Small packers and contract fillers still stack filled cases by hand at the end of the line. They need a collaborative robot palletizer cell that takes cases from the line and builds full pallets beside people, without a fence. One pallet must be exchangeable while the other fills, and the next case must wait ready. Some products need the case tipped as it is set down. A case must not fall if power or air fails.

Customers order from a conveyor builder's catalogue, install the cell with their own fitter, and move it between lines by fork truck. It works indoors, in dry air with cardboard dust. The maker cuts, folds, welds and machines metal. It has two fitters, and no single tool may cost over 10,000 USD.

| Target or limit | Value |
|---|---|
| Yearly volume | 100 cells |
| Heaviest case | 10.4 kg |
| Case size | 445 × 305 × 246 mm |
| Pallets | two, 1219 × 1016 mm, 157 mm high |
| Top of load, anywhere on the pallet | 1.8 m above the floor |
| Rate | 6 cases a minute |
| Placing error | 5 mm at most |
| Line height | 785 to 800 mm |
| Floor area, pallets included | 3.3 × 3.3 m at most |
| Mass without pallets and cases | 500 kg at most |
| Truck forks | up to 150 × 50 mm |
| Supply | one 110 V, 15 A outlet; 900 W in normal work; air at 5.5 bar |
| Finger gaps | 25 mm at least (ISO 13854) |
| Pallet shoved against its stop | 500 N |
| Cost to make | 40,000 USD at most |

---

**Where the pallets stand**

1. The pallets go on either side of a central column, 5 mm from its deck, and the conveyor comes in at one end. With both pallets on one side, the far edge would lie 2.3 m from the column. This layout covers 2.91 × 2.97 m.

2. An arm does the stacking. A gantry would have to span 2.64 m across both pallets and carry a case over a 1.8 m load, so every move would mean dismantling it. Four axes could only turn a level case. Tipping it in any direction takes six.

**Reaching both the first layer and the last**

3. The worst case lies in an outer pallet corner, its centre 1,236 mm from the column. The gripper sits 135 mm off the wrist's last axis, so the flange need only reach 1,199 mm. Links of 612.7 and 571.6 mm then let the wrist stand up to 516 mm above or below the shoulder. The cups hang 285 mm below the wrist.

4. The first layer needs the shoulder at 1,204 mm or lower, and a 1.8 m load needs it at 1,569 mm or higher. No fixed pedestal does both, so the arm stands on a lift. A single stage of 600 mm would work, but its longer tubes would hold the lowest shoulder at about 1,130 mm, and at the first layer's corner the arm would be within about 30 mm of straight, where the elbow must move very fast. Two stages of 450 mm carry the shoulder from 978 to 1,878 mm. From the top position the arm still reaches the conveyor, so the lift need move only between layers and 80 mm/s is enough.

**A column that does not nod**

5. Three square aluminium extrusions (163, 146 and 129 mm, 5 mm wall) slide on 16 acetal pads. Shims leave 0.03 mm of play at each pad. At full lift the pad rows are 192 and 140 mm apart. The tilt is 0.06/192 + 0.06/140 = 0.74 mrad, or about 1 mm at 1.3 m reach. Twist adds 2 × 0.03/54 = 1.1 mrad, or about 1.4 mm sideways.

6. One 48 V gear motor drives both stages: a belt turns the nut on a fixed screw and a second screw that lifts the top stage. Two motors would cost more and need synchronising. At 3,000 N on the two screws together, a 4 mm lead and 35% efficiency, the screws ask 3,000 × 0.004 / (2π × 0.35) = 5.5 N m. The motor gives 6 N m and has a brake. That is enough down to 32% efficiency, so the drive's losses must be measured before release.

7. A stretched arm loads the upper pads with about 310 N m / 0.14 m = 2.2 kN each. Friction and weight together then use up most of the lift force, so the lift runs with the arm drawn in.

**Torque, joint by joint**

8. A bought arm would take over half the cost aim by my estimate, so we build ours from bought gear units, frameless motors and encoders. Three joint sizes cover six axes.

| Axis | Asked, full load | Peak given |
|---|---|---|
| Base | about 40 kg m² at full stretch; 120°/s in 0.6 s asks 140 | 330 N m |
| Shoulder | case 10.4 × 9.81 × 1.44 = 147; about 310 with arm and gripper | 330 N m |
| Elbow | case 84; about 158 in all | 180 N m |
| Wrist 1 | case 10.4 × 9.81 × 0.255 = 26; about 34 in all | 54 N m |
| Wrist 2 | case 14, gripper turned sideways | 54 N m |
| Wrist 3 | inertia only when level | 54 N m |

   Totals that include the arm are estimates. At the pallet's far corner the shoulder needs about 270 N m. The wrist figures are for a level case. Tipped, its centre can stand 0.48 m out from wrist 1, which then needs about 57 N m with the gripper, more than it has. Wrist 2 needs about 50 N m, so wrist 2 does the tipping.

9. Crossed roller bearings in the gear units carry the tilting loads. The upper arm is a 106 × 3 mm tube. At its skimmed end, 310 N m gives about 14 MPa, so stiffness matters more than strength.

10. Each joint has a pin brake whose toothed star slips between friction washers. In the large joints the slip torque is 410 N × 0.3 × 2 × 0.017 m = 4.2 N m, or about 420 N m after the gear. That is above the load and below the gear's momentary 841 N m.

**Holding cardboard**

11. Swung sideways at 5 m/s², with a friction of 0.5 and a factor of two, the case asks 10.4 × (9.81 + 5 / 0.5) × 2 = 412 N. Ten cups of 42 N would do. Sixteen leave six to be lost on tape and flap gaps, and a check valve shuts each cup that leaks. The ejector's valve is open without current, and a non-return valve keeps the vacuum if the air fails, but only until the card leaks it away. An air reservoir ahead of the lock-out valve, with a non-return valve at its inlet, must feed the ejector until the case is set down; its volume is to be worked out. A pressure switch before that non-return valve must bar the next pick. If the mains fail at full stretch, the base's brake slows the case at 420 / 40 × 1.44 = 15 m/s², which asks 10.4 × (9.81 + 15 / 0.5) × 2 = 828 N of the cups' 672 N. A buffer must keep arm, controller, safety relay and scanners powered until the case is set down, as the shop's compressor may stop too. The arm then brakes at 5 m/s² at most, and the pins engage only at rest.

**Standing still, and moving house**

12. The pallets leave room for a wide stance only at the conveyor end. The base's feet stand at ±400 mm there and ±130 mm at the other end, so the tipping line passes 258 mm from the column. About 250 kg of base resists with 630 N m against the arm's 310. The foot pads have anchor holes for hard stops.

13. Two tubes through the base take the forks, with 172 × 72 mm clear. The conveyor has its own frame, whose rails clear the floor by 66 mm. It docks on two tapered pins and is latched.

14. The conveyor has two zones of twelve rollers, 610 mm each. One case waits while the next queues.

15. Each pallet guide hangs on one M12 bolt, so it can follow the floor when the feet are screwed out.

**Making 100 a year**

- Frames, cabinet, guides and conveyor: mostly mild steel, laser-cut and folded or sawn, then welded or bolted. No special tools are needed.
- Joint housings and elbow: A356 sand castings, machined at the seats. Die-casting tools would break the tool limit.
- Column plugs: milled 6061 plate. Flanges and link ends: turned 6061.
- Lids: moulded ABS, with draft and a two-part mould. The medium lid, at 100 a year, earns its mould least.
- Gripper shell: sintered PA12, as its size and side vents would need a large mould with slides for 100 shells a year.
- Bought: gear units, motors, screws and nuts, rollers, scanners, controller, ejector and cups.

**Cables and air**

- A round energy chain hangs in a U inside the cabinet and carries the arm cable, lift cable and air tube.
- Power and bus run through the hollow joints. Air runs outside in a hose, with slack at the shoulder.

**Assembly and service**

1. Build each joint: motor and gear first, then brake, encoders, board and lid.
2. Bond the ends into the arm's two link tubes.
3. Build the lift drive on its carriage. Add the inner tube with its head, then the middle tube, the foot and the outer tube.
4. Weld and coat the base. Bolt in column and electrics, and lower the cabinet over them.
5. Add adapter and chain, then the arm from its foot outward, and the gripper. Fit guides and scanners, dock the conveyor, wire up and hang the doors.
6. For service, raise and prop the lift. Part way up, a hatch reaches the belt; at full lift, holes in the tubes line up for grease.

**Check against the brief**

| Target | Verdict |
|---|---|
| 10.4 kg case | Met for holding at the pallet's far corner, within peak torque: about 270 of the shoulder's 330 N m. At full stretch the estimate leaves about 20 N m spare, too little to rely on until the arm's parts are weighed; otherwise the controller must limit the reach with a case. There shoulder and elbow pass their rated 280 and 140 N m, so only briefly |
| Case and pallet sizes | Met at the farthest corner: the first layer allows a shoulder height of 1,204 mm, and the lowered lift gives 978 mm |
| 1.8 m load | Met: 2.1 m at that corner |
| Tipping a case | Full case: only with wrist 2, at about 50 of its 54 N m. That is too close for an estimate: the load must be summed from real masses, and a stronger wrist motor fitted if it asks more; motion and grip to be tested |
| 6 a minute | To be tested |
| 5 mm placing | To be tested; column play takes about 1 mm in tilt and 1.4 mm in twist |
| Line height | Met: 782.5 to 802.5 mm on the feet |
| Floor area | Met: 2.91 × 2.97 m |
| Mass | Met by estimate: 460 − 61 = 399 kg |
| Forks | Met: 172 × 72 mm clear in the base, 66 mm under the conveyor's rails |
| Outlet | Not shown with losses: by ratings 1,335 W / 110 V = 12.1 A before them. To stay within 15 A, the supplies' efficiency times power factor must reach 0.81, to be checked on their data sheets |
| 900 W | To be tested; about 710 W before losses while stacking |
| 5.5 bar air | Grip at this pressure to be tested |
| Finger gap | Not yet sure under the lift, as nothing is left for paint and tolerances, so the lowered adapter must be raised by their sum: 25 mm over the roof and over the chain's brush, whose rim is glued under the roof; on top, its 1.5 mm would leave 23.5 mm; the arm's own folds need a risk assessment |
| Work without a fence | Three 275° scanners; stopping distances to be tested |
| One pallet exchanged while the other fills | Not shown: each pallet can be pulled out away from the conveyor, but any scanner stops the arm, so fields that switch with the side being filled must be worked out |
| Power or air failure | Not met yet: grip under its factor of two in a mains failure, and lost to leaks if the air fails (see 11); then to be tested |
| 500 N shove | Met for strength: about 95 MPa in the guide and, by estimate, 150 MPa in its fork; a ramming truck will bend it. Whether an unanchored base stays put is to be tested |
| Dust | Sealed joints and a filter fan; to be tested |
| Volume | Suits the chosen processes; two fitters' hours to be tested |
| Cost and tool limit | Not costed; served by our own arm, one lift motor, sheet metal and sand casting. A priced parts list and offers for the lid moulds must settle both limits |

The arm's turning limits are in software only, with no hard stops. The joints themselves can make a full turn each way, but the elbow's fold and the outer air hose allow less, so the limits must be set to suit. The elbow's is a safety-rated limit in the controller: it folds one way only, with the hose on the outside, and by 150° at most. The forearm's axis then passes 612.7 × sin 30° = 306 mm from the shoulder's, and housings that reach 45 and 115 mm from them leave 146 mm between forearm and shoulder. ISO 13854 asks 120 mm for a person's arm; a fold of 160° would leave about 50 mm. No limit on a single joint keeps the arm off the cell itself: with the lift down and the arm as drawn, the shoulder alone brings the gripper onto the rollers after about 15°, and the other way the elbow onto the cabinet after about 140°. So the controller also bars the space of conveyor and cabinet to arm and gripper.

**What could still drop a case or catch someone**

Reservoir with its pressure switch and buffer are not yet in the model that follows; the buffer's energy and its place in the cabinet are to be worked out too. Both hold up its release, and so does the elbow's limit until it is validated.

design.py (build123d, millimetres) builds the pieces and their assembly, and ends with product, the parts list, where each made piece names the folder of its shop programs. Its other words: bodies: what moves as one, the first standing still; joins: how the copies of a body hold; joints: a tree, each at 0 in the pose drawn; stops: copies that meet at the end of a range; couples: gears, screws, belts and cables; springs: their two ends; cables: drawn only; order: each copy with the way it comes from, and how far; show: about six seconds of the product at work; yearly: how many are made in a year; spec: the ratings, loads, sizes and flows of such a product; drives: what moves each axis; tools: tool points with their payload; tolerances: datums, sizes and fits that matter, by piece. Part 1 of 7:

FILE: design.py
"""Collaborative palletizer cell: six-axis arm on a telescopic lift in a cabinet, with infeed conveyor, pallet guides and scanners."""

import math
from dataclasses import dataclass, replace
from functools import cache

from build123d import *


# ---- Arm: axes and pose
SHOULDER_HIGH, SHOULDER_ASIDE, UPPER_ARM, FOREARM = 181, 176, 612.7, 571.6
FOREARM_ASIDE, WRIST_ASIDE, WRIST_LONG, FLANGE_OUT = 39.3, 174.2, 119.9, 116.6
BASE_ANGLE, UPPER_ARM_RISE, FOREARM_RISE = 11, 65, -14
CABINET_TOP_Z, FINGER_GAP, ADAPTER_T = 760, 25, 12  # the lowered adapter leaves room for a finger, ISO 13854
FOOT_Z = CABINET_TOP_Z + FINGER_GAP + ADAPTER_T
PAYLOAD_KG, GRIPPER_KG = 12.5, 2.1


@dataclass(frozen=True)
class Joint:
    """One size of joint module. z runs from the output seam to the lid, and the side port looks along x."""

    name: str
    d: float  # housing
    axis_z: float  # seam to the port's axis
    port_x: float  # joint axis to the port's seam
    top: float  # seam to the lid's top
    pilot_d: float  # bore for the mounting plate
    window_d: float  # cable window behind the port
    spigot_d: float  # register of the interface
    band: float  # width of the seal band's seat
    radial_m: int  # radial screws of the interface, 0 where it is clamped
    gear_size: int  # strain wave frame size, and the unit's sizes
    gear_d: float
    gear_flange: float
    gear_seat: float
    gear_pcd: float
    gear_body_d: float
    gear_end: float
    gear_m: int
    gear_screws: int
    gear_screw_long: int
    out_d: float
    out_pcd: float
    out_m: int
    out_screw_long: int
    stator_d: float  # frameless motor
    stack: float
    stator_long: float
    stator_bore: float
    stator_rim: float
    rotor_bore: float
    slots: int
    poles: int
    posts: int  # standoffs that carry plate, board and lid
    post_start: float
    upper_post: int
    pin_angle: float  # brake pin
    lead_angle: float  # way of the motor leads
    lead_d: float  # motor leads
    harness_d: float  # supply and bus from the joint before
    motor_plug: float  # its place, as a share of the board's radius
    slip_newtons: int  # load of the brake's wave spring
    rated: int  # N m at the output, as the mean over a cycle
    peak: int
    speed: int
    peak_amps: int  # in a phase of the motor

    r = property(lambda j: j.d / 2)
    floor = property(lambda j: j.gear_end + MOTOR_CLEAR + j.stator_long)
    stack_z = property(lambda j: j.floor - (j.stator_long + j.stack) / 2)
    plate_z = property(lambda j: j.floor + PLATE_OVER_FLOOR)
    board_z = property(lambda j: j.plate_z + PLATE_T + LOWER_POST)
    lid_seat = property(lambda j: j.board_z + BOARD_T + j.upper_post)
    post_r = property(lambda j: j.pilot_d / 2 - POST_INSET)
    pin_r = property(lambda j: j.stator_d / 2 + PIN_OUTSIDE_STATOR)
    rim_z = property(lambda j: j.axis_z + j.r + 1 - j.r * math.tan(math.radians(LID_SLANT)))
    seat_r = property(lambda j: j.r - BAND_T)
    band_bore = property(lambda j: round(2 * j.seat_r * (1 - BAND_STRETCH), 1))
    board_r = property(lambda j: j.pilot_d / 2 - 0.5)
    lead_pitch = property(lambda j: j.lead_d + 0.2)


LARGE = Joint("Large", 152, 84, SHOULDER_ASIDE - 84, 170, 144, 44, 96, 14.5, 0, 32, 142, 8, 14, 131, 118, 42, 5, 12, 16, 102, 72, 5, 12, 115, 25, 38, 87, 2.8, 72, 24, 28, 6, 30, 40, 120, 180, 2.6, 5, 0.73, 410, 280, 330, 120, 25)
MEDIUM = Joint("Medium", 118, 65, 71.7, 132, 111, 34, 104, 11, 4, 25, 110, 7, 12, 101, 90, 34, 4, 12, 16, 78, 57, 4, 12, 85, 23, 34, 63, 2.2, 51, 18, 20, 4, 45, 12, 90, 180, 2.2, 5, 0.73, 205, 140, 180, 180, 21)
SMALL = Joint("Small", 90, 64, WRIST_LONG - 64, 119, 83, 26, 78, 9, 3, 20, 83, 6, 10, 76, 68, 30, 3, 8, 12, 60, 46, 4, 10, 60, 10, 19, 43, 1.8, 33, 18, 20, 3, 60, 20, 120, 205, 1.6, 3.5, 0.78, 80, 35, 54, 180, 8)
LONG_SMALL = replace(SMALL, name="Wrist 1", axis_z=79, top=134, upper_post=35)

LID_SLANT, LID_WALL, LID_PROUD, LID_EDGE, LID_PILLAR_D, LID_PILLAR_FLOOR = 20, 3, 0.75, 8, 9, 3
LID_DRAFT, LID_RIB = 1, 1.6
GASKET_T, GASKET_GAP = 1.5, 1
BAND_T, BAND_STRETCH, SEAM_GAP, SLIDE_RING_T = 2, 0.021, 1, 0.8
RADIAL_SCREWS, RADIAL_SINK = 8, 0.3
CLAMP_MID, CLAMP_WIDE, CLAMP_SPLIT, CLAMP_SCREW_R, CLAMP_SCREW_SEAT, CLAMP_HEAD_D = -8, 14, 1.2, 69, 7, 8
NECK_R, LIP_R, LIP_T, LIP_ANGLE, REGISTER_LONG, DOWEL_R = 58, 63, 3, 15, 3, 54.5
FIT, PILOT_FIT, BEARING_TIGHT, SHAFT_TIGHT = 0.04, 0.08, 0.02, 0.01  # play of seats and of dowelled or milled pilots, taken off the shaft; grip on a bearing's outer ring, and in its inner one (k5)
LEAD_IN = 0.5
MOTOR_CLEAR, AIR_GAP, ROTOR_OVERHANG = 2, 0.6, 2
SHAFT_D, SHAFT_BORE, SHAFT_COLLAR_D, CABLE_TUBE_D, CABLE_TUBE_WALL = 25, 19.5, 28, 18, 3
OUTPUT_PILOT_D, OUTPUT_PILOT_LONG, OUTPUT_DOWEL_DEEP, OUTPUT_DOWEL_HOLE = 36, 2, 7, 4.1  # the dowel is tight in the flange, and free in the gear so that it does not fight the pilot
TUBE_SEAT_D, TUBE_BEARING_D, TUBE_BEARING_WIDE, TUBE_BEARING_Z, TUBE_BOSS_D = 17, 26, 5, 8, 38  # 6803, over the mounting plate's underside
TUBE_THREAD_D, TUBE_THREAD_PITCH, TUBE_RELIEF_D, TUBE_RELIEF, TUBE_NUT_D, TUBE_NUT_T = 16, 1, 14.6, 1.5, 20, 3
STAR_Z, STAR_T, STAR_SEAT_D, STAR_BORE, STAR_TEETH, WAVE_HIGH = 5, 2, 38, 30, 4, 2.5  # heights over the housing's floor
STAR_HUB_D, TOOTH_ROOT, TOOTH_TIP, TOOTH_CLEAR, LINING_T, LINING_FLATS = 42, 8, 4, 2.5, 1, 28
SHROUD_T, SHROUD_LAP, SHROUD_WALL, SHROUD_HIGH, SHROUD_TUNNEL, SHROUD_SCREW_ANGLE = 4, 6, 1.5, 10, 3, 75
CIRCLIP_T, CIRCLIP_GROOVE_D, CIRCLIP_SLOT = 1.5, 28.6, 1.6  # DIN 471 30
PIN_OUTSIDE_STATOR, PIN_D, PIN_HEAD_D, PIN_HEAD_T, PIN_LONG, PIN_TOP, PIN_STROKE = 4.5, 4, 8, 3.5, 8.5, 13.5, 3  # from the collar's underside
PIN_PLAY, PIN_BORE_D, PIN_BORE_DEEP, PIN_BUSH_D, PIN_BUSH_LONG = 0.04, 4.3, 15, 5.5, 4
SOLENOID_HEAD, SOLENOID_THREAD_D, SOLENOID_NOSE, ARMATURE_Z, WAVE_TURNS, WAVE_STRIP = 7, 10, 18, (-7, 2), 3, 0.6
BRAKE_SPRING_D, BRAKE_SPRING_WIRE, BRAKE_SPRING_FITTED, BRAKE_SPRING_FREE = 3.6, 0.3, 7, 11.5  # 0.7 N with the pin down, 0.25 N with it up
ENCODER_D, MOTOR_RING_T, ABSOLUTE_RING_T, READ_GAP, HEAD_T, HEAD_ANGLE, HEAD_SCREW_AT = 50, 3, 2.5, 0.5, 4.5, 240, (28, 7)
MOTOR_RING_Z = STAR_Z + STAR_T + LINING_T + WAVE_HIGH
PLATE_OVER_FLOOR, PLATE_T, BEARING_D, BEARING_WIDE = 18.5, 8.5, 37, 7  # 6805
POST_INSET, BOSS_D, LOWER_POST, BOARD_T, BOARD_HOLE_D = 4.5, 8, 12, 1.6, 22
NOTCH_WIDE, NOTCH_DEEP, LEAD_NOTCH_SPARE, LEAD_NOTCH_DEEP = 14, 15, 3.6, 9  # cable ways through plate and board
CAST_LEDGE = 2
BOARD_PLUGS = {"tube": (0.66, 38), "port": (0.66, -38)}  # share of the board's radius, and angle
MOTOR_PLUG_ANGLE, MOTOR_PLUG_PEG = 128, (3.18, 10.87)  # pegs of the large joint's Mega-Fit header
LEAD_PLUGS = {"brake": (0.62, -30), "motor encoder": (0.8, 30), "absolute encoder": (0.8, 62)}  # angles from the leads' notch
GH_PITCH = 1.25  # JST GH
MEDIUM_PLUGS = {"motor": (-27, 20, -90), "tube": (-6, -42, 90), "port": (17, -19, 0), "brake": (-44, 16, 0)}  # place, and where the mouth looks: under the elbow's low lid the large plugs lie flat
FLAT_PLUG_PEG, FLAT_PLUG_REACH, FLAT_PLUG_AXIS = (5.82, 2.36), 22, 4.5  # pegs of a flat Micro-Fit header; to the mated plug's end, and its height
MICRO_FIT_HIGH, MEGA_FIT_HIGH, XH_HIGH, GH_HIGH = 17.6, 24, 9.8, 7.3  # upright plugs, mated

FOOT_D, FOOT_RIM, FOOT_PCD, FOOT_BOLT_SEAT, FOOT_SCOOP_D, FOOT_BORE, FOOT_DOWEL_R, FOOT_GLAND_ANGLE, FOOT_GLAND_Z = 190, 20, 170, 12, 18, 134, 85, 60, 11
FOOT_SEAM = SHOULDER_HIGH - LARGE.axis_z
ELBOW_WALL = 4.5
UPPER_TUBE_D, UPPER_TUBE_WALL, FOREARM_TUBE_D, FOREARM_TUBE_WALL = 106, 3, 86, 2.5
BOND_LONG, BOND_PLAY, TUBE_SKIM, TUBE_PIN_AT, TUBE_PIN_LONG = 30, 0.1, 0.6, 3, 8  # the tubes' ends are bored out by the skim
SHOULDER_FLARE, ELBOW_FLARE, FOREARM_FLARE, WRIST_FLARE = 30, 14, 22, 8
UPPER_SPAN, FOREARM_SPAN = UPPER_ARM - LARGE.port_x - MEDIUM.port_x, FOREARM - MEDIUM.port_x - SMALL.port_x
TOOL_FACE, TOOL_BODY_END, TOOL_FLOOR_T = SMALL.axis_z - FLANGE_OUT, -45, 6
SENSOR_D, SENSOR_LONG, SENSOR_SCREW_PCD = 63, 22, 48
TOOL_LEDGE_D, TOOL_LEDGE_HIGH, TOOL_BOARD_D, TOOL_BOARD_PCD, TOOL_SOCKET_ANGLE = 57, 5, 71, 63, -40
TOOL_PLUGS, TOOL_LEAD_HOLE = {"harness": (0, 0), "sensor": (-2, -23), "tool": (19, -3)}, (-2, -9, 6)
ISO_PCD, ISO_RECESS_D, ISO_PIN_D = 50, 31.5, 6  # ISO 9409-1-50-4-M6
HOSE_D, HOSE_LOOP_D, HOSE_STANDS, HOSE_ELBOW = 24, 18, 44, (34, 66)

# ---- Gripper: z up, with 0 at the tool flange, x along the cup plate
BAR_T, BAR_BOSS_T, BAR_WIDE, POST_X, POST_D, POST_BORE, POST_PCD, POST_BOSS_D = 10, 7, 44, 90, 34, 9, 24, 54
GRIPPER_X, GRIPPER_LONG, GRIPPER_WIDE, GRIPPER_CORNER = 135, 312, 150, 40
COVER_Z, COVER_T, CUP_PLATE_T, CUP_PLATE_FLOOR, CUP_PLATE_RIM = -108, 4, 18, 9, 20
CHAMBER_LONG, CHAMBER_CORNER, CHAMBER_GASKET_WIDE = 282, 52, 6  # the foam gasket lies in a rebate of GASKET_GAP
POST_OUTLET_Z = 26
POST_LONG = -COVER_Z - BAR_BOSS_T - BAR_T
CUP_D, CUP_HIGH, CUP_PITCH, CUP_ROW, CUP_THREAD_D = 40, 38, 54, 44, 9.73  # G1/8
CUPS = [(CUP_PITCH * (k - 2), side * CUP_ROW) for side in (-1, 1) for k in range(5)] + [(CUP_PITCH * (k - 2.5), 0) for k in range(6)]
COVER_SCREWS = [(x * CUP_PITCH, side * 66) for side in (-1, 1) for x in (-1.5, 0, 1.5)] + [(x * 143, y * 32) for x in (-1, 1) for y in (-1, 1)]
SHELL_WALL, SHELL_PANEL_DEEP, SHELL_SCREWS = 2.5, 0.8, [(x * 122, y * 56) for x in (-1, 1) for y in (-1, 1)]
SHELL_PLUG_X, SHELL_PAD_D, SHELL_PAD_Z, SHELL_PLUG_HIGH = -81, 24, (36, 43), 20
SHELL_ROWS = [(-153, 30, 8), (-148, 47, 20), (-138, 60, 29), (-115, 71, 37), (-80, 72, 41), (-45, 72, 44), (-15, 72, 54), (15, 72, 68), (45, 72, 72), (80, 72, 70), (115, 71, 60), (138, 60, 45), (148, 47, 28), (153, 30, 12)]  # x, half width, height
EJECTOR_X, EJECTOR_LONG, EJECTOR_WIDE, EJECTOR_HIGH, EJECTOR_EAR, EJECTOR_SCREW_X, EJECTOR_PORT_D = 60, 96, 40, 42, 14, 40, 12
PORT_RING_BORE, PORT_RING_CORD, PORT_GROOVE_WIDE, PORT_GROOVE_DEEP = 16, 2, 2.7, 1.6

# ---- Base and cabinet
BEAM_Z, BEAM_WIDE, BEAM_HIGH, BEAM_WALL, DECK_T = 26, 80, 100, 4, 12
BEAM_MID, DECK_Z = BEAM_Z + BEAM_HIGH / 2, BEAM_Z + BEAM_HIGH + DECK_T
DECK_START, DECK_HALF, BEAM_X, CROSS_BEAM_HALF, REAR_FOOT_HALF, DECK_WINDOW, CAP_T = -745, 300, 660, 487, 160, 206, 3
FLOOR_PAD_D, FLOOR_PAD_RIM, FLOOR_PAD_HIGH, ANCHOR_D, ANCHOR_R = 100, 5, 9, 13, 37
SPINDLE_M, SPINDLE_HEXAGON, SPINDLE_NECK, SPINDLE_LONG, THIN_NUT = 16, 19, 6, 50, (24, 8)  # each foot screws out by 20; its lock nut is ISO 4035
FOOT_BOSS_D, FOOT_BOSS_PROUD, FOOT_BOSS_TAPPED = 24, 2, 50
CROSS_FEET, DOCK_FEET, END_FEET, REAR_FEET = (18, 400), (0, 150), (0, 254), (0, 130)  # from each beam's middle
DOCK_Y, DOCK_Z, DOCK_PAD_D, DOCK_PIN_D, DOCK_PIN_LONG, DOCK_STUB_D = 200, 96, 40, 20, 30, 12
TIE_SLOT_LONG, TIE_SLOT_WIDE, TIE_SLOT_IN, TIE_SLOT_PITCH = 56, 8, 13, 135
SLEEVE_D, SLEEVE_WALL, SLEEVE_LONG = 20, 3, BEAM_WIDE - 2 * BEAM_WALL  # keeps the guide's bolt from crushing the beam
POCKET_X, POCKET_WIDE, POCKET_HIGH = 230, 180, 80
RAIL_Y, RAIL_WIDE, RAIL_HIGH, RAIL_WALL = 82, 40, 60, 3
RAIL_LONG = BEAM_X - BEAM_WIDE / 2 - POCKET_X - POCKET_WIDE / 2
WELL_LONG, WELL_WIDE = 420, 260
CABINET_HALF, CABINET_WIDE, CABINET_END_Z, CABINET_FLAT, CABINET_T = 605, 280, 655, 217, 3
CLEAT_SIDE, CLEAT_T, CLEAT_X = 32, 12, (-574, 574)
CLEAT_Y = CABINET_WIDE / 2 - CABINET_T - CLEAT_SIDE / 2
ROOF_SLOPE = math.degrees(math.atan2(CABINET_TOP_Z - CABINET_END_Z, CABINET_HALF - CABINET_FLAT))
ROOF_OPENING, COLLAR_WIDE, COLLAR_T = 154, 10, 8  # the roof laps the outer tube, and a foam collar seals it there
CHAIN_D, CHAIN_AT, CHAIN_FIXED_AT, CHAIN_LOW, CHAIN_BRUSH_D = 24, (-118, -20), (-180, 110, 705), 165, 40
CHAIN_END_THREAD, CHAIN_END_LONG, CHAIN_BRACKET_T, CHAIN_BRACKET_SCREWS = 25, 10, 3, [(y, z) for y in (22, 56) for z in (655, 685)]
DOOR_X, DOOR_Z, DOOR_LONG, DOOR_HIGH, DOOR_T, DOOR_SCREW_INSET = 290, 406, 572, 490, 2, 22
DOOR_END_LAP, DOOR_TOP_LAP = 37, 10
PULL_LONG, PULL_HIGH, PULL_UP, PULL_DEEP, PULL_RIM = 136, 34, 186, 11, 5
FAN_Z, FAN_FACE, FAN_CUTOUT, FAN_SCREW, FAN_PROUD = 498, 220, 177, 100, 16
FAN_DEEP = 21  # a slim fan behind its mat, which blows free for 38
BUTTON_D = 22
STOP_AT, BUTTONS_AT = (-508, 0), [(-566, -92), (-566, 0), (-566, 92)]
HOOKS_AT = [(285, -62), (285, 100)]
LAMP_Z, ISOLATOR_Z = 595, 455
SOCKET_Y, SOCKET_Z, SOCKET_PITCH, BULKHEAD_Z, INLET_Y, GLAND_Y = 112, 214, 31, 178, -92, (-36, 14, 64)
CONTROLLER_X, CONTROLLER_LONG, CONTROLLER_WIDE, CONTROLLER_HIGH, CONTROLLER_FEET = 316, 460, 244, 449, 16
CONTROLLER_SCREWS = [(x, y) for x in (345, 525) for y in (-45, 45)]
PANEL_X, PANEL_Y, PANEL_LONG, PANEL_HIGH, PANEL_T, PANEL_FOOT, PANEL_SCREW_X = -375, 70, 330, 450, 2, 50, (-140, 0, 140)
DEVICE_SIZES = {"Mains terminals": (42, 60, 45), "Circuit breaker": (36, 85, 70), "Safety contactor": (45, 78, 86), "Safety relay": (45, 100, 110), "Signal terminals": (32, 60, 45),
                "24 V supply": (55, 125, 110), "48 V lift supply": (86, 125, 110), "Lift drive": (80, 140, 105), "Roller drive card": (120, 90, 45)}  # wide, high, deep
LUG_T, LUG_LONG, EARTH_BAR_Z, EARTH_BAR_SCREW_X, EARTH_BAR_PITCH, EARTH_BAR_SIDE = 0.8, 19, 32, 56, 11, 12
DOOR_EARTH_X, DOOR_EARTH_Z, DECK_EARTH_AT, CLEAT_EARTH_X, CHANNEL_EARTH_AT = 66, 240, (-400, -25), 12, (74, 660)
DIN_RAIL_Z, DIN_RAIL_LONG, DIN_SCREW_X = (150, 340), 310, 148

# ---- Pallet guides and scanners
GUIDE_X, GUIDE_Z, GUIDE_LONG, GUIDE_HIGH, GUIDE_FLANGE, GUIDE_T = 630, 74, 855, 100, 42, 5
STRIP_T, STRIP_HIGH, STRIP_END, STRIP_SCREW_Y = 35, 40, 10, (-381, -127, 127, 381)  # the pallet stops on this strip, 8 short of the root's bolt
STRIP_Z = GUIDE_Z + (GUIDE_HIGH - STRIP_HIGH) / 2
LEAD_TIE_X, LEAD_TIE_Y, LEAD_TIE_WIDE = 30, (-300, -100, 100, 300), 3.5
ROOT_T, ROOT_BEND_R, ROOT_CHEEK, ROOT_BOLT_IN, ROOT_GAP = 8, 12, 82, 49, 5.5
ROOT_SHIM_T, GUIDE_FOOT_D = 1, 40  # the shims are chosen to fill what beam and fork leave
CRADLE_WIDE, CRADLE_LONG, CRADLE_X, GUARD_D, GUARD_NECK = 126, 128, 683, 104, 56
SCANNER_WIDE, SCANNER_DEEP, SCANNER_BODY, SCANNER_WINDOW, SCANNER_CAP, SCANNER_SCREW = 102, 113, 92, 46, 14, 30
REAR_SCANNER_X = -676
PALLET_LONG, PALLET_WIDE, PALLET_HIGH, PALLET_LIP, PALLET_GAP = 1219, 1016, 155, 2, 5
PALLET_X = GUIDE_X - STRIP_T - PALLET_LONG / 2 - 0.5

# ---- Lifting column, inside the cabinet
COLUMN_Z = DECK_Z - DECK_T - POCKET_HIGH
STAGE_STROKE = 450
ADAPTER_D, ADAPTER_NOTCH_X, ADAPTER_NOTCH_WIDE, TIE_MOUNT_R, TIE_MOUNT_ANGLES = 250, -98, 90, 108, (-110, -50, 10)
ADAPTER_SCREW_AT, ADAPTER_DOWEL_Y, HEAD_TOP = 36, 44, FOOT_Z - ADAPTER_T
TUBE_SIDES, TUBE_WALL, TUBE_CORNERS = (163, 146, 129), 5, (16, 12, 9)
TUBE_ENDS = ((COLUMN_Z + 12, 756), (82, CABINET_TOP_Z), (138, HEAD_TOP - 1))
COLUMN_FOOT_SIDE, COLUMN_FOOT_BOLT, COLUMN_FOOT_PLUG, PLUG_T, PLUG_PLAY, PLUG_SCREW_IN = 200, 87, 20, 24, 0.2, 25
SEAT_WALL = 4.25  # the extrusions are milled out to this wall where the plugs sit
PAD_LONG, PAD_HIGH, PAD_T, PAD_PEG_D, PAD_PEG_TIGHT, PAD_PEG_AT, PAD_IN = 108, 30, 2.97, 12, 0.08, 27, 16
PAD_SHIM_T = 0.5  # chosen from 0.1 to 1 to suit the extrusions, for 0.03 of play
HATCH_Z, HATCH_HIGH, HATCH_WIDE, HATCH_LAP, HATCH_T = 245, 150, 76, 9, 1.5  # reaches belt, screws and motor bolts with the lift raised and propped
GREASE_HOLE_D, GREASE_Z = 8, 200  # with the lift raised, holes in two tubes line up before the upper screw
CARRIAGE_Z, NUT_PLATE_Z = 110, 162
LIFT_CABLE_AT, CABLE_WAY_WIDE, BEND_ROOM_WIDE, BEND_ROOM = (-26, 18), 12, 16, 8
SCREW_D, SCREW_LEAD, SCREW_AT, LIFT_MOTOR_X = 16, 4, (30, 29), -26.5  # Tr16 x 4, the lower right-hand and the upper left-hand
STOP_COLLAR_D, STOP_COLLAR_HIGH = 28, 12  # DIN 705 A 16
HUB_SHOULDER_D, HUB_SOCKET_DEEP, CARRIER_BORE, CARRIER_FLANGE_T, FOOT_SET_SCREW = 31, 30, 18, 8, 20
LIFT_BEARING_D, LIFT_BEARING_BORE, LIFT_BEARING_WIDE = 52, 25, 15  # 6205
HUB_GROOVE_D, HUB_CLIP_T, HUB_FLAT, RETAINER_PCD, RETAINER_ANGLE = 23.9, 1.2, 1, 63, 35  # DIN 471 25
WIDE_WASHER_D, WIDE_WASHER_T, BELT_TAKE_UP = 15, 2, 1  # DIN 7349 M5; the motor shifts so far each way
KEY_SIDE, KEY_LONG, KEY_SUNK = 5, 16, 3  # DIN 6885 A
PULLEY_TEETH, PULLEY_D, PULLEY_FLANGE_D, PULLEY_Z, PULLEY_WIDE, BELT_WIDE, BELT_T = 30, 46.6, 53, 83, 20, 15, 2  # HTD 5M
LIFT_MOTOR_SIDE, LIFT_MOTOR_LONG, LIFT_MOTOR_PILOT, LIFT_MOTOR_BOLT, LIFT_MOTOR_SHAFT = 60, 230, 40, 23.5, 14
LIFT_NUT_D, LIFT_NUT_FLANGE_D, LIFT_NUT_PCD, LIFT_NUT_FLANGE_T, LIFT_NUT_LONG = 28, 48, 38, 12, 32
MAGNET_D, MAGNET_T, MAGNET_Z = 10, 4, 150
END_SENSOR_Z = (MAGNET_Z, MAGNET_Z + STAGE_STROKE)
END_SENSOR_BACK = 1  # their nuts lock the end sensors so far behind the slide pads' track

# ---- Conveyor; x from its middle
FRAME_START, FRAME_END, FRAME_HALF, FRAME_T, FRAME_FOOT_HALF, FRAME_RAIL_Y = 703, 2130, 275, 6, 272, 150
FRAME_FOOT_X = (FRAME_START + BEAM_WIDE / 2 + 2, FRAME_END - BEAM_WIDE / 2 - 2)
FRAME_Z = BEAM_Z + BEAM_HIGH + FRAME_T
CONVEYOR_X, CONVEYOR_LONG, BETWEEN_CHANNELS = 1500, 1219, 406
CHANNEL_Z, CHANNEL_HIGH, CHANNEL_T, CHANNEL_TOP_FLANGE, CHANNEL_FOOT_FLANGE = 615, 168, 3, 32, 38
WEB_Y, CHANNEL_TOP = BETWEEN_CHANNELS / 2, CHANNEL_Z + CHANNEL_HIGH
FLANGE_BOLT_Y = WEB_Y + 18
ROLLERS, ROLLER_D, ROLLER_PITCH, ROLLER_Z, AXLE_AF, ROLLER_LONG, MOTOR_ROLLERS = 24, 35, 50.8, 765, 8, 400, (5, 17)
ROLLER_X = [(k - (ROLLERS - 1) / 2) * ROLLER_PITCH for k in range(ROLLERS)]
ROUND_BELT_D, GROOVE_Y, GROOVE_R = 4, (140, 165), 15
LEG_X, LEG_WIDE, LEG_DEEP, LEG_Y, LOWER_LEG_TOP, UPPER_LEG_Z, UPPER_LEG_TOP = 452, 80, 38, 241, 505, 240, 603
LEG_PLAY = 0.4
LEG_BOLT_Z, LEG_SLOT_Z, LEG_TIE_Z, SOLE_LONG, SOLE_WIDE, SOLE_T, SOLE_BOLT = (270, 335), (185, 222, 302), 430, 156, 54, 6, 62
PIVOT_WIDE, PIVOT_LOW, PIVOT_BOLT_Z, PIVOT_FLANGE_BOLT, PIVOT_HOLE_X, PIVOT_HOLE_Z = 160, 508, (528, 576), 60, 58, (566, 592)
BRACE_Z, BRACE_T, BRACE_WIDE, BRACE_TAB = 370, 3, 30, 24
BRACE_REACH = CHANNEL_Z - BRACE_T / 2 - BRACE_Z - BRACE_TAB
BRACE_BOLT_X = LEG_X - LEG_WIDE / 2 - BRACE_T / 2 - BRACE_REACH - BRACE_TAB
TIE_Z, TIE_SIDE, TIE_HOLE_Y = (655, 715), 25, 150
TIE_X = (CONVEYOR_LONG - TIE_SIDE) / 2
STOP_TOP, STOP_T, STOP_WIDE, STOP_LIP = 822, 3, 470, 22
GUIDE_POST_X, GUIDE_POST_D, GUIDE_POST_HIGH, ROD_Z, ROD_D, ROD_LONG = (-448, 378), 32, 92, 850, 12, 136
SIDE_RAIL_Y, SIDE_RAIL_HIGH, SIDE_RAIL_T, RAIL_PLATE_LONG, RAIL_PLATE_HIGH, RAIL_PLATE_T = -146, 20, 10, 70, 34, 3
BEAD_RAIL_LONG, BEAD_RAIL_HIGH, BEAD_RAIL_Y, BEAD_RAIL_UP, BEAD_RAIL_BACK = 1270, 46, 180, 16, 202
BRACKET_T, BEAD_BRACKET_WIDE, BEAD_BRACKET_SCREWS = 3, 36, (29, 49)
EYE_X = (-562, 60, 430)
TRAY_X, TRAY_Z, TRAY_LONG, TRAY_HIGH, TRAY_DEEP, TRAY_SCREW_X = -68, 668, 815, 52, 40, 255
BOX_X, BOX_LONG, BOX_HIGH, BOX_DEEP, BOX_Y, BOX_SCREW_X = 74, 410, 208, 130, -248, 170
BOX_ISOLATOR_AT, BOX_LOCK_AT, BOX_LOCK_D, BOX_DOOR_DROP, BOX_VENT_AT, BOX_VENT_SIDE = (-134, 0), (0, 52), 28, 4, (60, -62), 64
BOX_T, BOX_RIM, BOX_TONGUE, BOX_HOOK_X, BOX_HOOK_NECK, BOX_HOOK_HEAD, BOX_RAIL_Y = 1.5, 20, 28, 140, 6, 12, -10
BOX_DEVICES = [("Mains terminals", -115), ("24 V supply", -50), ("Roller drive card", 70)]
AIR_SET_X, AIR_SET_SCREW, AIR_PORT_Z, AIR_BRACKET_WIDE = -265, 20, 551, 100
AIR_BODY, AIR_UNIT_X, AIR_OUTLET_X, AIR_INLET_X, AIR_BOWL_D, AIR_KNOB_D, GAUGE_D, GAUGE_DEEP = 44, 27, -95, 60, 40, 33, 42, 18  # regulator and valve stand so far each side of the bracket's middle
REGULATOR_Z, VALVE_Z, BOWL_LONG, AIR_KNOB_HIGH = (-32, 29, 47), (-33, -21, 16), 72, 36  # from the ports' axis
AIR_PORT_D, AIR_PORT_PITCH, AIR_PORT_LONG, PUSH_IN_AXIS, PUSH_IN_REACH = 13.16, 1.337, 7, 15.5, 23.5  # G1/4, ISO 228
GAUGE_PORT_D, GAUGE_PORT_PITCH, GAUGE_NECK = 9.73, 0.907, 4  # G1/8, ISO 228
BOWL_THREAD, BOWL_PITCH, BOWL_SPIGOT, KNOB_STEM_D, KNOB_STEM_LONG = 34, 1.5, 8, 10, 14
PLUG_GROOVE_Z, PLUG_GROOVE_WIDE, PLUG_GROOVE_DEEP = -24, 4, 0.6  # DN 7.2: the socket's balls drop into this groove
SUPPLY_TUBE_D, SUPPLY_HOSE_D, SUPPLY_HOSE_BORE, BARB_Z, HOSE_END_Z, WORM_CLIP_Z = 8, 17, 10, -94, -140, -120  # heights from the coupling's P-clip
P_CLIP_D, P_CLIP_WIDE, P_CLIP_T, P_CLIP_LINER, P_CLIP_SCREW, P_CLIP_END, P_CLIP_LEGS = 20, 15, 1, 1.8, 19.5, 27, 2.2
TRAY_WIRE, TRAY_TIE_X, TUBE_IN_TRAY = 4, (85, 290), (8, 28)  # the air tube's place, over the tray's underside and off the web
LATCH_Y = 245
MAINS_COUPLING_AT, MAINS_PLUG_D, MAINS_PLUG_STEPS, MAINS_SOCKET_STEPS, COIL_AT, COIL_R = (1493, -155), 38, (16, 62), (31, 52), (2000, 473), 74
CASE_LONG, CASE_WIDE, CASE_HIGH, CASE_X, TAPE_WIDE, TAPE_DOWN = 445, 305, 246, (-385, 334), 48, 60

UP, DOWN = (Align.CENTER, Align.CENTER, Align.MIN), (Align.CENTER, Align.CENTER, Align.MAX)
PITCH = {3: 0.5, 4: 0.7, 5: 0.8, 6: 1, 8: 1.25, 10: 1.5, 12: 1.75, 16: 2}
FINE_M8_PITCH = 1  # barrels of M8 sensors, IEC 60947-5-2, and M8 sockets, IEC 61076-2-104
CLEARANCE = {3: 3.4, 4: 4.5, 5: 5.5, 6: 6.6, 8: 9, 10: 11, 12: 13.5}
CAP_HEAD = {3: 5.5, 4: 7, 5: 8.5, 6: 10, 8: 13, 10: 16, 12: 18}
KEY = {3: 2.5, 4: 3, 5: 4, 6: 5, 8: 6, 10: 8, 12: 10}
SPANNER = {5: (8, 3.5, 4.7), 6: (10, 4, 5.2), 8: (13, 5.3, 6.8), 10: (16, 6.4, 8.4), 12: (18, 7.5, 10.8)}  # across flats, bolt head, nut
LOCK_NUT_HIGH, WASHER_T, CLINCH_HOLE = {5: 6.2, 6: 7, 8: 9.2, 12: 14.4}, 1.6, 8.7


# ---- Drawing aids


def frame(origin, z, x=None):
    """A place with its z, and its x if that matters."""
    return Location(Plane(origin, x_dir=x, z_dir=z))


def polar(r, angle, z=0):
    return (r * math.cos(math.radians(angle)), r * math.sin(math.radians(angle)), z)


def bolt_circle(pcd, count, z, start=0, way=1):
    """Places on a circle, looking up (1) or down (-1)."""
    return [frame(polar(pcd / 2, start + 360 * k / count, z), (0, 0, way), (1, 0, 0)) for k in range(count)]


def radial(r, count, z, start=0):
    """Places round a cylinder, looking outward."""
    return [frame(polar(r, a, z), polar(1, a), (0, 0, 1)) for a in (start + 360 * k / count for k in range(count))]


def corners(x, y, z=0, way=1):
    return [frame((a * x, b * y, z), (0, 0, way), (1, 0, 0)) for a in (-1, 1) for b in (-1, 1)]


def outline(points, plane=Plane.XZ):
    """A closed sketch through points; a third number rounds that corner."""
    with BuildSketch() as sketch:
        Polygon(*[p[:2] for p in points], align=None)
        for p in points:
            if len(p) > 2:
                fillet(sketch.vertices().sort_by_distance((p[0], p[1], 0))[0], p[2])
    return plane * sketch.sketch


def bent_strip(points, t, plane, inner_r=None):
    """The section of a sheet of thickness t, whose middle runs through points, with a bend at each corner."""
    inner_r = inner_r or t
    path = [Vector(*p) for p in points]
    ways = [(b - a).normalized() for a, b in zip(path, path[1:])]
    sides = []
    for side in (1, -1):
        row = []
        for k, p in enumerate(path):
            a, b = ways[max(k - 1, 0)], ways[min(k, len(ways) - 1)]
            q = p + Vector(-a.Y - b.Y, a.X + b.X) * (side * t / 2 / (1 + a.dot(b)))
            row.append((q.X, q.Y) if k in (0, len(ways)) else (q.X, q.Y, inner_r + t * (a.cross(b).Z * side < 0)))
        sides += row[::side]
    return outline(sides, plane)


def holes(places, d, deep):
    """Holes that start at the places and run against their z."""
    with Locations(*places):
        Cylinder(d / 2, deep, align=DOWN, mode=Mode.SUBTRACT)


def counterbores(places, m, deep, head_deep):
    holes(places, CLEARANCE[m], deep)
    holes(places, CAP_HEAD[m] + 1, head_deep)


def countersinks(places, m, deep, sink=0.1):
    """Seats for ISO 10642 heads, which lie sink under the face."""
    top, bore = 1.12 * m + sink + 0.3, CLEARANCE[m] / 2
    cutter = Solid.revolve(outline([(0, -deep), (bore, -deep), (bore, bore - top + 0.3), (top, 0.3), (0, 0.3)]).face(), 360, Axis.Z)
    with Locations(*places):
        add(cutter, mode=Mode.SUBTRACT)


def ring(outer_d, inner_d, z0, z1, mode=Mode.ADD):
    revolve(outline([(inner_d / 2, z0), (outer_d / 2, z0), (outer_d / 2, z1), (inner_d / 2, z1)]), Axis.Z, mode=mode)


def rod(d, a, b, mode=Mode.ADD):
    way = Vector(b) - Vector(a)
    with Locations(frame(a, way)):
        Cylinder(d / 2, way.length, align=UP, mode=mode)


def block(a, b, mode=Mode.ADD):
    with Locations(Vector(a) / 2 + Vector(b) / 2):
        Box(*[abs(q - p) for p, q in zip(a, b)], mode=mode)


def prism(sketch, z0, z1, mode=Mode.ADD):
    extrude(Pos(0, 0, z0) * sketch, z1 - z0, (0, 0, 1), mode=mode)


def rounded(long, wide, r, x=0, y=0):
    return outline([(x + a * long / 2, y + b * wide / 2, r) for a, b in ((-1, -1), (1, -1), (1, 1), (-1, 1))], Plane.XY)


def hexagon(af):
    return outline([polar(af / math.sqrt(3), 60 * k)[:2] for k in range(6)], Plane.XY)


def slot(long, wide, x=0, y=0, angle=0):
    with BuildSketch() as sketch:
        with Locations((x, y)):
            SlotOverall(long, wide, rotation=angle)
    return sketch.sketch


def inward(places, by):
    return [p * Pos(0, 0, -by) for p in places]


# ---- Standard fasteners


def make_cap_screw(m, long):
    with BuildPart() as screw:
        revolve(outline([(0, -long), (0.4 * m, -long), (m / 2, 0.1 * m - long), (m / 2, 0), (CAP_HEAD[m] / 2, 0), (CAP_HEAD[m] / 2, m), (0, m)]), Axis.Z)
        prism(hexagon(KEY[m]), 0.45 * m, m, Mode.SUBTRACT)
    return screw.part


def make_button_screw(m, long):
    r, high = 0.875 * m, 0.55 * m
    with BuildPart() as screw:
        revolve(outline([(0, -long), (0.4 * m, -long), (m / 2, 0.1 * m - long), (m / 2, 0), (r, 0), (r, 0.3 * high), (0.8 * r, 0.7 * high), (0.45 * r, high), (0, high)]), Axis.Z)
        prism(hexagon(0.6 * m), 0.3 * high, high, Mode.SUBTRACT)
    return screw.part


def make_sunk_screw(m, long):
    with BuildPart() as screw:
        revolve(outline([(0, -long), (0.4 * m, -long), (m / 2, 0.1 * m - long), (m / 2, -0.62 * m), (1.12 * m, 0), (0, 0)]), Axis.Z)
        prism(hexagon(0.65 * m), -0.4 * m, 0, Mode.SUBTRACT)
    return screw.part


def make_set_screw(m, long):
    with BuildPart() as screw:
        revolve(outline([(0, -long), (0.38 * m, -long), (m / 2, 0.12 * m - long), (m / 2, 0), (0, 0)]), Axis.Z)
        prism(hexagon(m / 2), -0.6 * m, 0, Mode.SUBTRACT)
    return screw.part


def make_hex_bolt(m, long):
    with BuildPart() as bolt:
        prism(hexagon(SPANNER[m][0]), 0, SPANNER[m][1])
        revolve(outline([(0, -long), (0.42 * m, -long), (m / 2, 0.08 * m - long), (m / 2, 0), (0, 0)]), Axis.Z)
    return bolt.part


def make_nut(m):
    with BuildPart() as nut:
        prism(hexagon(SPANNER[m][0]), 0, SPANNER[m][2])
        Hole(m / 2)
    return nut.part


def make_lock_nut(m):
    with BuildPart() as nut:
        prism(hexagon(SPANNER[m][0]), 0, SPANNER[m][2])
        with Locations((0, 0, SPANNER[m][2])):
            Cone(0.47 * SPANNER[m][0], 0.4 * SPANNER[m][0], LOCK_NUT_HIGH[m] - SPANNER[m][2], align=UP)
        Hole(m / 2)
    return nut.part


def make_clinch_nut():
    with BuildPart() as nut:
        ring(11, 6, 0, 4)
        ring(CLINCH_HOLE, 6, -0.9, 0)
    return nut.part


def make_weld_stud():
    with BuildPart() as stud:
        revolve(outline([(0, 0), (3.25, 0), (3.25, 1), (2.5, 1), (2.5, 11.5), (2, 12), (0, 12)]), Axis.Z)
    return stud.part


def make_dowel(d, long, edge=None):
    with BuildPart() as dowel:
        Cylinder(d / 2, long, align=UP)
        chamfer(dowel.edges().filter_by(GeomType.CIRCLE), edge or d / 10)
    return dowel.part


def make_ring(outer_d, inner_d, high):
    with BuildPart() as part:
        ring(outer_d, inner_d, 0, high)
    return part.part


def make_standoff(long, stud):
    with BuildPart() as standoff:
        prism(hexagon(5.5), 0, long)
        Cylinder(1.5, stud, align=DOWN)
        holes([Pos(0, 0, long)], 3, 7)
    return standoff.part


# ---- Interfaces between joints. z = 0 is the seam; the socket lies below it


def lip_t(r):
    """Thickness of a clamp lip at radius r."""
    return LIP_T + (LIP_R - r) * math.tan(math.radians(LIP_ANGLE))


def band_foot(j):
    return -SEAM_GAP - j.band


def spigot_end(j):
    return band_foot(j) if j.radial_m else CLAMP_MID - REGISTER_LONG


def socket_side(j):
    """Outside of a socket, from the band's shoulder up to the face and in to the register's floor."""
    r, low = j.spigot_d / 2, band_foot(j)
    if j.radial_m:
        return [(j.seat_r, low), (j.seat_r, -SEAM_GAP), (r + LEAD_IN, -SEAM_GAP), (r, -SEAM_GAP - LEAD_IN), (r, low)]
    return [(NECK_R, low), (NECK_R, CLAMP_MID - lip_t(NECK_R)), (LIP_R, CLAMP_MID - LIP_T), (LIP_R, CLAMP_MID), (r + LEAD_IN, CLAMP_MID), (r, CLAMP_MID - LEAD_IN), (r, spigot_end(j) - 1)]


def spigot_side(j):
    """Outside of a spigot, from its end up to the seam."""
    r, end = (j.spigot_d - (FIT if j.radial_m else PILOT_FIT)) / 2, spigot_end(j)
    if j.radial_m:
        return [(r - LEAD_IN, end), (r, end + LEAD_IN), (r, -SEAM_GAP)]
    return [(r - LEAD_IN, end), (r, end + LEAD_IN), (r, CLAMP_MID), (LIP_R, CLAMP_MID), (LIP_R, CLAMP_MID + LIP_T), (NECK_R, CLAMP_MID + lip_t(NECK_R)), (NECK_R, -SEAM_GAP)]


def radial_places(j, r):
    return radial(r, RADIAL_SCREWS, 0.3 - SEAM_GAP - j.band / 2, 180 / RADIAL_SCREWS)


def cut_socket(j, place):
    """Machines a socket into a stub that ends at the seam."""
    side = socket_side(j)
    revolve(place * outline([(j.r + 1, side[0][1]), *side, (0, side[-1][1]), (0, 1), (j.r + 1, 1)]), Axis(place), mode=Mode.SUBTRACT)
    if j.radial_m:
        countersinks([place * p for p in radial_places(j, j.seat_r)], j.radial_m, j.seat_r - j.spigot_d / 2 + 1, RADIAL_SINK)
    else:
        holes([place * Pos(0, DOWEL_R, CLAMP_MID)], 4, 6)


def cut_spigot_holes(j):
    if j.radial_m:
        holes(radial_places(j, (j.spigot_d - FIT) / 2), j.radial_m, 3 * j.radial_m)
    else:
        holes([frame((0, DOWEL_R, CLAMP_MID), (0, 0, -1))], 4, 7.5)


def make_clamp_half():
    """Half of the V clamp that draws two lips together."""
    inner, groove, half = NECK_R + 1, LIP_R + 1, CLAMP_WIDE / 2
    with BuildPart() as clamp:
        revolve(outline([(inner, -half), (LARGE.seat_r, -half), (LARGE.seat_r, half), (inner, half), (inner, lip_t(inner)), (groove, lip_t(groove)), (groove, -lip_t(groove)), (inner, -lip_t(inner))]), Axis.Z)
        split(bisect_by=Plane.XZ.offset(-CLAMP_SPLIT / 2), keep=Keep.BOTTOM)
        extrude(Plane.XZ.offset(-CLAMP_SCREW_SEAT) * slot(3 * CLAMP_HEAD_D, CLAMP_HEAD_D, CLAMP_SCREW_R + CLAMP_HEAD_D), -LARGE.r, mode=Mode.SUBTRACT)  # a rib stands on each side of the head
        holes([frame((CLAMP_SCREW_R, CLAMP_SCREW_SEAT, 0), (0, 1, 0))], CLEARANCE[4], CLAMP_SCREW_SEAT)
        holes([frame((-CLAMP_SCREW_R, CLAMP_SPLIT / 2, 0), (0, -1, 0))], 4, 12)
    return clamp.part


def make_seal_band(j):
    """Its bore is under its seat's size, so that it grips."""
    with BuildPart() as band:
        ring(j.d, j.band_bore, 0, j.band + SEAM_GAP - 0.4)
    return band.part


def make_slide_ring(j):
    with BuildPart() as part:
        ring(j.band_bore - 0.2, j.band_bore - (5.5 if j is SMALL else 7), 0, SLIDE_RING_T)
    return part.part


# ---- Joint modules


def port(j):
    return frame((j.port_x, 0, j.axis_z), (1, 0, 0), (0, 0, 1))


def rim_plane(j, drop=0):
    """The slanted parting between housing and lid."""
    return Plane((0, 0, j.rim_z - drop), x_dir=(math.cos(math.radians(LID_SLANT)), 0, math.sin(math.radians(LID_SLANT))), z_dir=(-math.sin(math.radians(LID_SLANT)), 0, math.cos(math.radians(LID_SLANT))))


def post_places(j, z):
    return bolt_circle(2 * j.post_r, j.posts, z, j.post_start)


def gear_screw_places(j, z):
    return bolt_circle(j.gear_pcd, j.gear_screws, z, 180 / j.gear_screws, -1)


def output_screw_places(j, z):
    return bolt_circle(j.out_pcd, j.gear_screws, z, 0, -1)


def output_dowel_place(j, z):
    return bolt_circle(j.out_pcd, 1, z, 180 / j.gear_screws, -1)


def shroud_screw_places(j, z):
    return bolt_circle(2 * j.pin_r, 2, z, SHROUD_SCREW_ANGLE)


def post_angle(post):
    return math.degrees(math.atan2(post.position.Y, post.position.X))


def post_boss(j, post, more=0):
    return Rot(0, 0, post_angle(post)) * slot(2 * (BOSS_D + more), BOSS_D + 2 * more, j.post_r + BOSS_D / 2)


@cache
def housing_skin(j):
    """Barrel and side port."""
    with BuildPart() as skin:
        Cylinder(j.r, j.top + 10, align=UP, rotation=(0, 0, 180))
        split(bisect_by=rim_plane(j), keep=Keep.BOTTOM)
        rod(j.d - 1, (0, 0, j.axis_z), (j.port_x, 0, j.axis_z))
    return skin.part


@cache
def port_room(j):
    """The cored room between the barrel and the socket, with the cable window through the barrel's wall."""
    mouth = j.spigot_d / 2 - 3
    with BuildPart() as room:
        rod(2 * mouth, (0.6 * j.r, 0, j.axis_z), (j.port_x, 0, j.axis_z))
        if not j.radial_m:
            rod(j.d - 16, (0.6 * j.r, 0, j.axis_z), (j.port_x + band_foot(j) - 7, 0, j.axis_z))
        Cylinder(j.r - 0.5, j.top, align=UP, rotation=(0, 0, 180), mode=Mode.SUBTRACT)
        rod(j.window_d, (j.pilot_d / 2 - 8, 0, j.axis_z + 3), (j.r + 3, 0, j.axis_z + 3))
    return room.part


@cache
def brake_room(j):
    """The cored room between motor and mounting plate, with a boss for each post."""
    with BuildPart() as room:
        rod(j.pilot_d - 2 * CAST_LEDGE, (0, 0, j.floor), (0, 0, j.plate_z + CAST_LEDGE))
        for post in post_places(j, j.floor):
            prism(post_boss(j, post), j.floor, j.top, Mode.SUBTRACT)
    return room.part


def gear_bores(j):
    """Seats of gear unit and stator, from the seam up to the floor."""
    skirt, body, stator, top = j.gear_d / 2 + 0.25, j.gear_body_d / 2, j.stator_d / 2, j.stack_z + j.stack
    return [(skirt, 0), (skirt, j.gear_seat), (body + LEAD_IN, j.gear_seat), (body, j.gear_seat + LEAD_IN), (body, j.gear_end + 1), (stator + LEAD_IN, j.gear_end + 1), (stator, j.gear_end + 1 + LEAD_IN),
            (stator, top), (stator - j.stator_rim + 0.5, top), (stator - j.stator_rim + 0.5, j.floor)]


def make_housing(j):
    with BuildPart() as housing:
        add(housing_skin(j))
        add(port_room(j), mode=Mode.SUBTRACT)
        add(brake_room(j), mode=Mode.SUBTRACT)
        revolve(outline([(0, 0), *gear_bores(j), (0, j.floor)]), Axis.Z, mode=Mode.SUBTRACT)
        rod(j.pilot_d, (0, 0, j.plate_z), (0, 0, j.top), Mode.SUBTRACT)
        cut_socket(j, port(j))
        holes(gear_screw_places(j, j.gear_seat), j.gear_m, j.gear_screw_long - j.gear_flange + 4 * PITCH[j.gear_m])
        holes(post_places(j, j.plate_z) + shroud_screw_places(j, j.floor), 3, 8)
        for d, deep in ((PIN_BORE_D, PIN_BORE_DEEP), (PIN_BUSH_D, PIN_BUSH_LONG)):
            holes([Pos(polar(j.pin_r, j.pin_angle, j.floor))], d, deep)
    return housing.part


def lid_section(j, inset=0):
    """Half of the lid's outside, or of what lies inset from it. The wall has its full size at the middle of the rim."""
    r = lambda z: j.r + LID_PROUD - inset + (j.rim_z - j.top - z) * math.tan(math.radians(LID_DRAFT))
    return outline([(0, -j.top), (r(-j.top), -j.top), (r(-inset), -inset, LID_EDGE - inset), (0, -inset)])


def lid_room(j):
    """The lid's hollow, round the screws' pillars and the ribs that tie them to the wall."""
    seat, lean = j.lid_seat - j.top, math.tan(math.radians(LID_DRAFT))
    with BuildPart() as room:
        revolve(lid_section(j, LID_WALL), Axis.Z)
        for post in post_places(j, seat):
            with Locations(post):
                Cone(LID_PILLAR_D / 2, LID_PILLAR_D / 2 - seat * lean, -seat, align=UP, mode=Mode.SUBTRACT)
            rib = outline([(-LID_RIB / 2, seat + 1), (LID_RIB / 2, seat + 1), (LID_RIB / 2 - seat * lean, 0), (seat * lean - LID_RIB / 2, 0)], Plane.YZ.offset(j.post_r))
            extrude(Rot(0, 0, post_angle(post)) * rib, LID_PILLAR_D, polar(1, post_angle(post)), mode=Mode.SUBTRACT)
    return room.part


def make_lid(j):
    """Moulded. z = 0 is the lid's top."""
    deep, head_r = j.top - j.lid_seat - LID_PILLAR_FLOOR, (CAP_HEAD[3] + 1) / 2
    with BuildPart() as lid:
        revolve(lid_section(j), Axis.Z)
        add(lid_room(j), mode=Mode.SUBTRACT)
        split(bisect_by=rim_plane(j, j.top).offset(GASKET_GAP))
        with Locations(*post_places(j, -deep)):
            Cone(head_r, head_r + (deep + 1) * math.tan(math.radians(LID_DRAFT)), deep + 1, align=UP, mode=Mode.SUBTRACT)
        holes(post_places(j, -deep), CLEARANCE[3], LID_PILLAR_FLOOR)
    return lid.part


def make_lid_gasket(j):
    stretch = 1 / math.cos(math.radians(LID_SLANT))
    with BuildPart() as gasket:
        with BuildSketch():
            Ellipse(j.r * stretch, j.r)
            Ellipse((j.pilot_d / 2 + 0.5) * stretch, j.pilot_d / 2 + 0.5, mode=Mode.SUBTRACT)
        extrude(amount=GASKET_T)
    return gasket.part

def make_gear_case(j):
    """Circular spline and case, with the outer race of the crossed roller bearing."""
    with BuildPart() as case:
        ring(j.gear_body_d - FIT, SHAFT_COLLAR_D + 0.4, 0, j.gear_end)
        ring(j.gear_d, j.out_d, j.gear_seat - j.gear_flange, j.gear_seat)
        rod(j.out_d + 0.2, (0, 0, 0), (0, 0, j.gear_seat + 2), Mode.SUBTRACT)
        rod(2.54 * j.gear_size + 1, (0, 0, 0), (0, 0, j.gear_end - 4), Mode.SUBTRACT)
        holes(gear_screw_places(j, j.gear_seat - j.gear_flange), CLEARANCE[j.gear_m], j.gear_flange)
    return case.part


def make_gear_output(j):
    """Output ring and flexspline cup."""
    cup, face = 1.27 * j.gear_size + 0.3, j.gear_seat + 1.8
    with BuildPart() as output:
        revolve(outline([(SHAFT_COLLAR_D / 2 + 0.2, -SEAM_GAP), (j.out_d / 2, -SEAM_GAP), (j.out_d / 2, face), (cup, face), (cup, j.gear_end - 4.3), (cup - 1, j.gear_end - 4.3), (cup - 1, face), (SHAFT_COLLAR_D / 2 + 0.2, face)]), Axis.Z)
        holes(output_screw_places(j, -SEAM_GAP), j.out_m, 2.2 * j.out_m)
        holes([frame((0, 0, -SEAM_GAP), (0, 0, -1))], OUTPUT_PILOT_D, OUTPUT_PILOT_LONG + LEAD_IN)
        holes(output_dowel_place(j, -SEAM_GAP), OUTPUT_DOWEL_HOLE, OUTPUT_DOWEL_DEEP + LEAD_IN)
    return output.part


def adapter_foot(j):
    return j.stack_z - ROTOR_OVERHANG


def make_wave_generator(j):
    """Hollow input shaft with its cam and thin flexible bearing."""
    with BuildPart() as shaft:
        ring(SHAFT_COLLAR_D, SHAFT_BORE, OUTPUT_PILOT_LONG, adapter_foot(j))
        ring(SHAFT_D, SHAFT_BORE, adapter_foot(j), j.plate_z)
        ring(SHAFT_D - FIT / 2, SHAFT_BORE, j.plate_z, j.plate_z + BEARING_WIDE)
        ring(2.54 * j.gear_size - 1.8, SHAFT_BORE, j.gear_end - 5 - j.gear_size / 3, j.gear_end - 5)
    return shaft.part


def make_stator_stack(j):
    with BuildPart() as stack:
        ring(j.stator_d - FIT, j.stator_bore, 0, j.stack)
        with Locations((0, 0, j.stack / 2)):
            with PolarLocations(j.stator_bore / 2, j.slots):
                Box(2.4, 1.2, j.stack, mode=Mode.SUBTRACT)
    return stack.part


def make_stator_windings(j):
    tall = (j.stator_long - j.stack) / 2
    with BuildPart() as windings:
        for z in (-tall, j.stack):
            ring(j.stator_d - 2 * j.stator_rim, j.stator_bore + 2.6, z, z + tall)
        ends = windings.edges().filter_by(GeomType.CIRCLE).group_by(Axis.Z)
        chamfer(ends[0] + ends[-1], 0.3 * tall)
    return windings.part


def make_rotor(j):
    r, long = j.stator_bore / 2 - AIR_GAP, j.stack + 2 * ROTOR_OVERHANG
    with BuildPart() as rotor:
        ring(2 * r, j.rotor_bore, 0, long)
        with Locations((0, 0, long / 2)):
            with PolarLocations(r, j.poles):
                Box(4, 0.5, long, mode=Mode.SUBTRACT)
    return rotor.part


def turned_rotor_adapter(j):
    foot, shoulder, bore, seat = adapter_foot(j), j.stack_z + j.stack + ROTOR_OVERHANG, (SHAFT_D + FIT) / 2, (j.rotor_bore - FIT) / 2
    collar, star, lining, groove = max(j.rotor_bore + 4, STAR_SEAT_D) / 2, (STAR_BORE - FIT) / 2, j.floor + STAR_Z - LINING_T, j.floor + MOTOR_RING_Z + MOTOR_RING_T + CIRCLIP_T - CIRCLIP_SLOT
    step = [(collar, shoulder + 2.5), (STAR_SEAT_D / 2, shoulder + 2.5)] if collar > STAR_SEAT_D / 2 else []
    return outline([(bore + LEAD_IN, foot), (seat - LEAD_IN, foot), (seat, foot + LEAD_IN), (seat, shoulder), (collar, shoulder), *step, (STAR_SEAT_D / 2, lining), (star, lining),
                    (star, groove), (CIRCLIP_GROOVE_D / 2, groove), (CIRCLIP_GROOVE_D / 2, groove + CIRCLIP_SLOT), (star, groove + CIRCLIP_SLOT), (star, j.plate_z - 1), (star - 1, j.plate_z), (bore, j.plate_z), (bore, foot + LEAD_IN)])


def make_rotor_adapter(j):
    """Carries the rotor, the brake star and the motor encoder's ring on the input shaft. Two flats drive the friction washers."""
    with BuildPart() as adapter:
        revolve(turned_rotor_adapter(j), Axis.Z)
        for side in (-1, 1):
            block((-STAR_BORE, side * (LINING_FLATS - FIT) / 2, j.floor + STAR_Z - LINING_T), (STAR_BORE, side * STAR_BORE, j.plate_z), Mode.SUBTRACT)
    return adapter.part


def make_brake_star(j):
    """Its slender teeth strike the pin's collar and spring; it slips between the friction washers."""
    tip, root = j.pin_r - TOOTH_CLEAR, STAR_HUB_D / 2 - 2
    with BuildPart() as star:
        with BuildSketch() as plan:
            Circle(STAR_HUB_D / 2)
            with PolarLocations(0, STAR_TEETH):
                add(outline([(root, -TOOTH_ROOT / 2), (tip, -TOOTH_TIP / 2, 0.5), (tip, TOOTH_TIP / 2, 0.5), (root, TOOTH_ROOT / 2)], Plane.XY))
            fillet([v for v in plan.vertices() if abs(math.hypot(v.X, v.Y) - STAR_HUB_D / 2) < 0.01], 5)
        extrude(amount=STAR_T)
        Hole(STAR_BORE / 2 + 0.1)
    return star.part


def make_friction_washer():
    """Phenolic laminate, dry on the star with a friction of 0.3."""
    with BuildPart() as washer:
        with BuildSketch(mode=Mode.PRIVATE) as bore:
            Circle(STAR_BORE / 2 + 0.1)
            Rectangle(STAR_SEAT_D, LINING_FLATS + 0.2, mode=Mode.INTERSECT)
        Cylinder(STAR_SEAT_D / 2, LINING_T, align=UP)
        prism(bore.sketch, 0, LINING_T, Mode.SUBTRACT)
    return washer.part
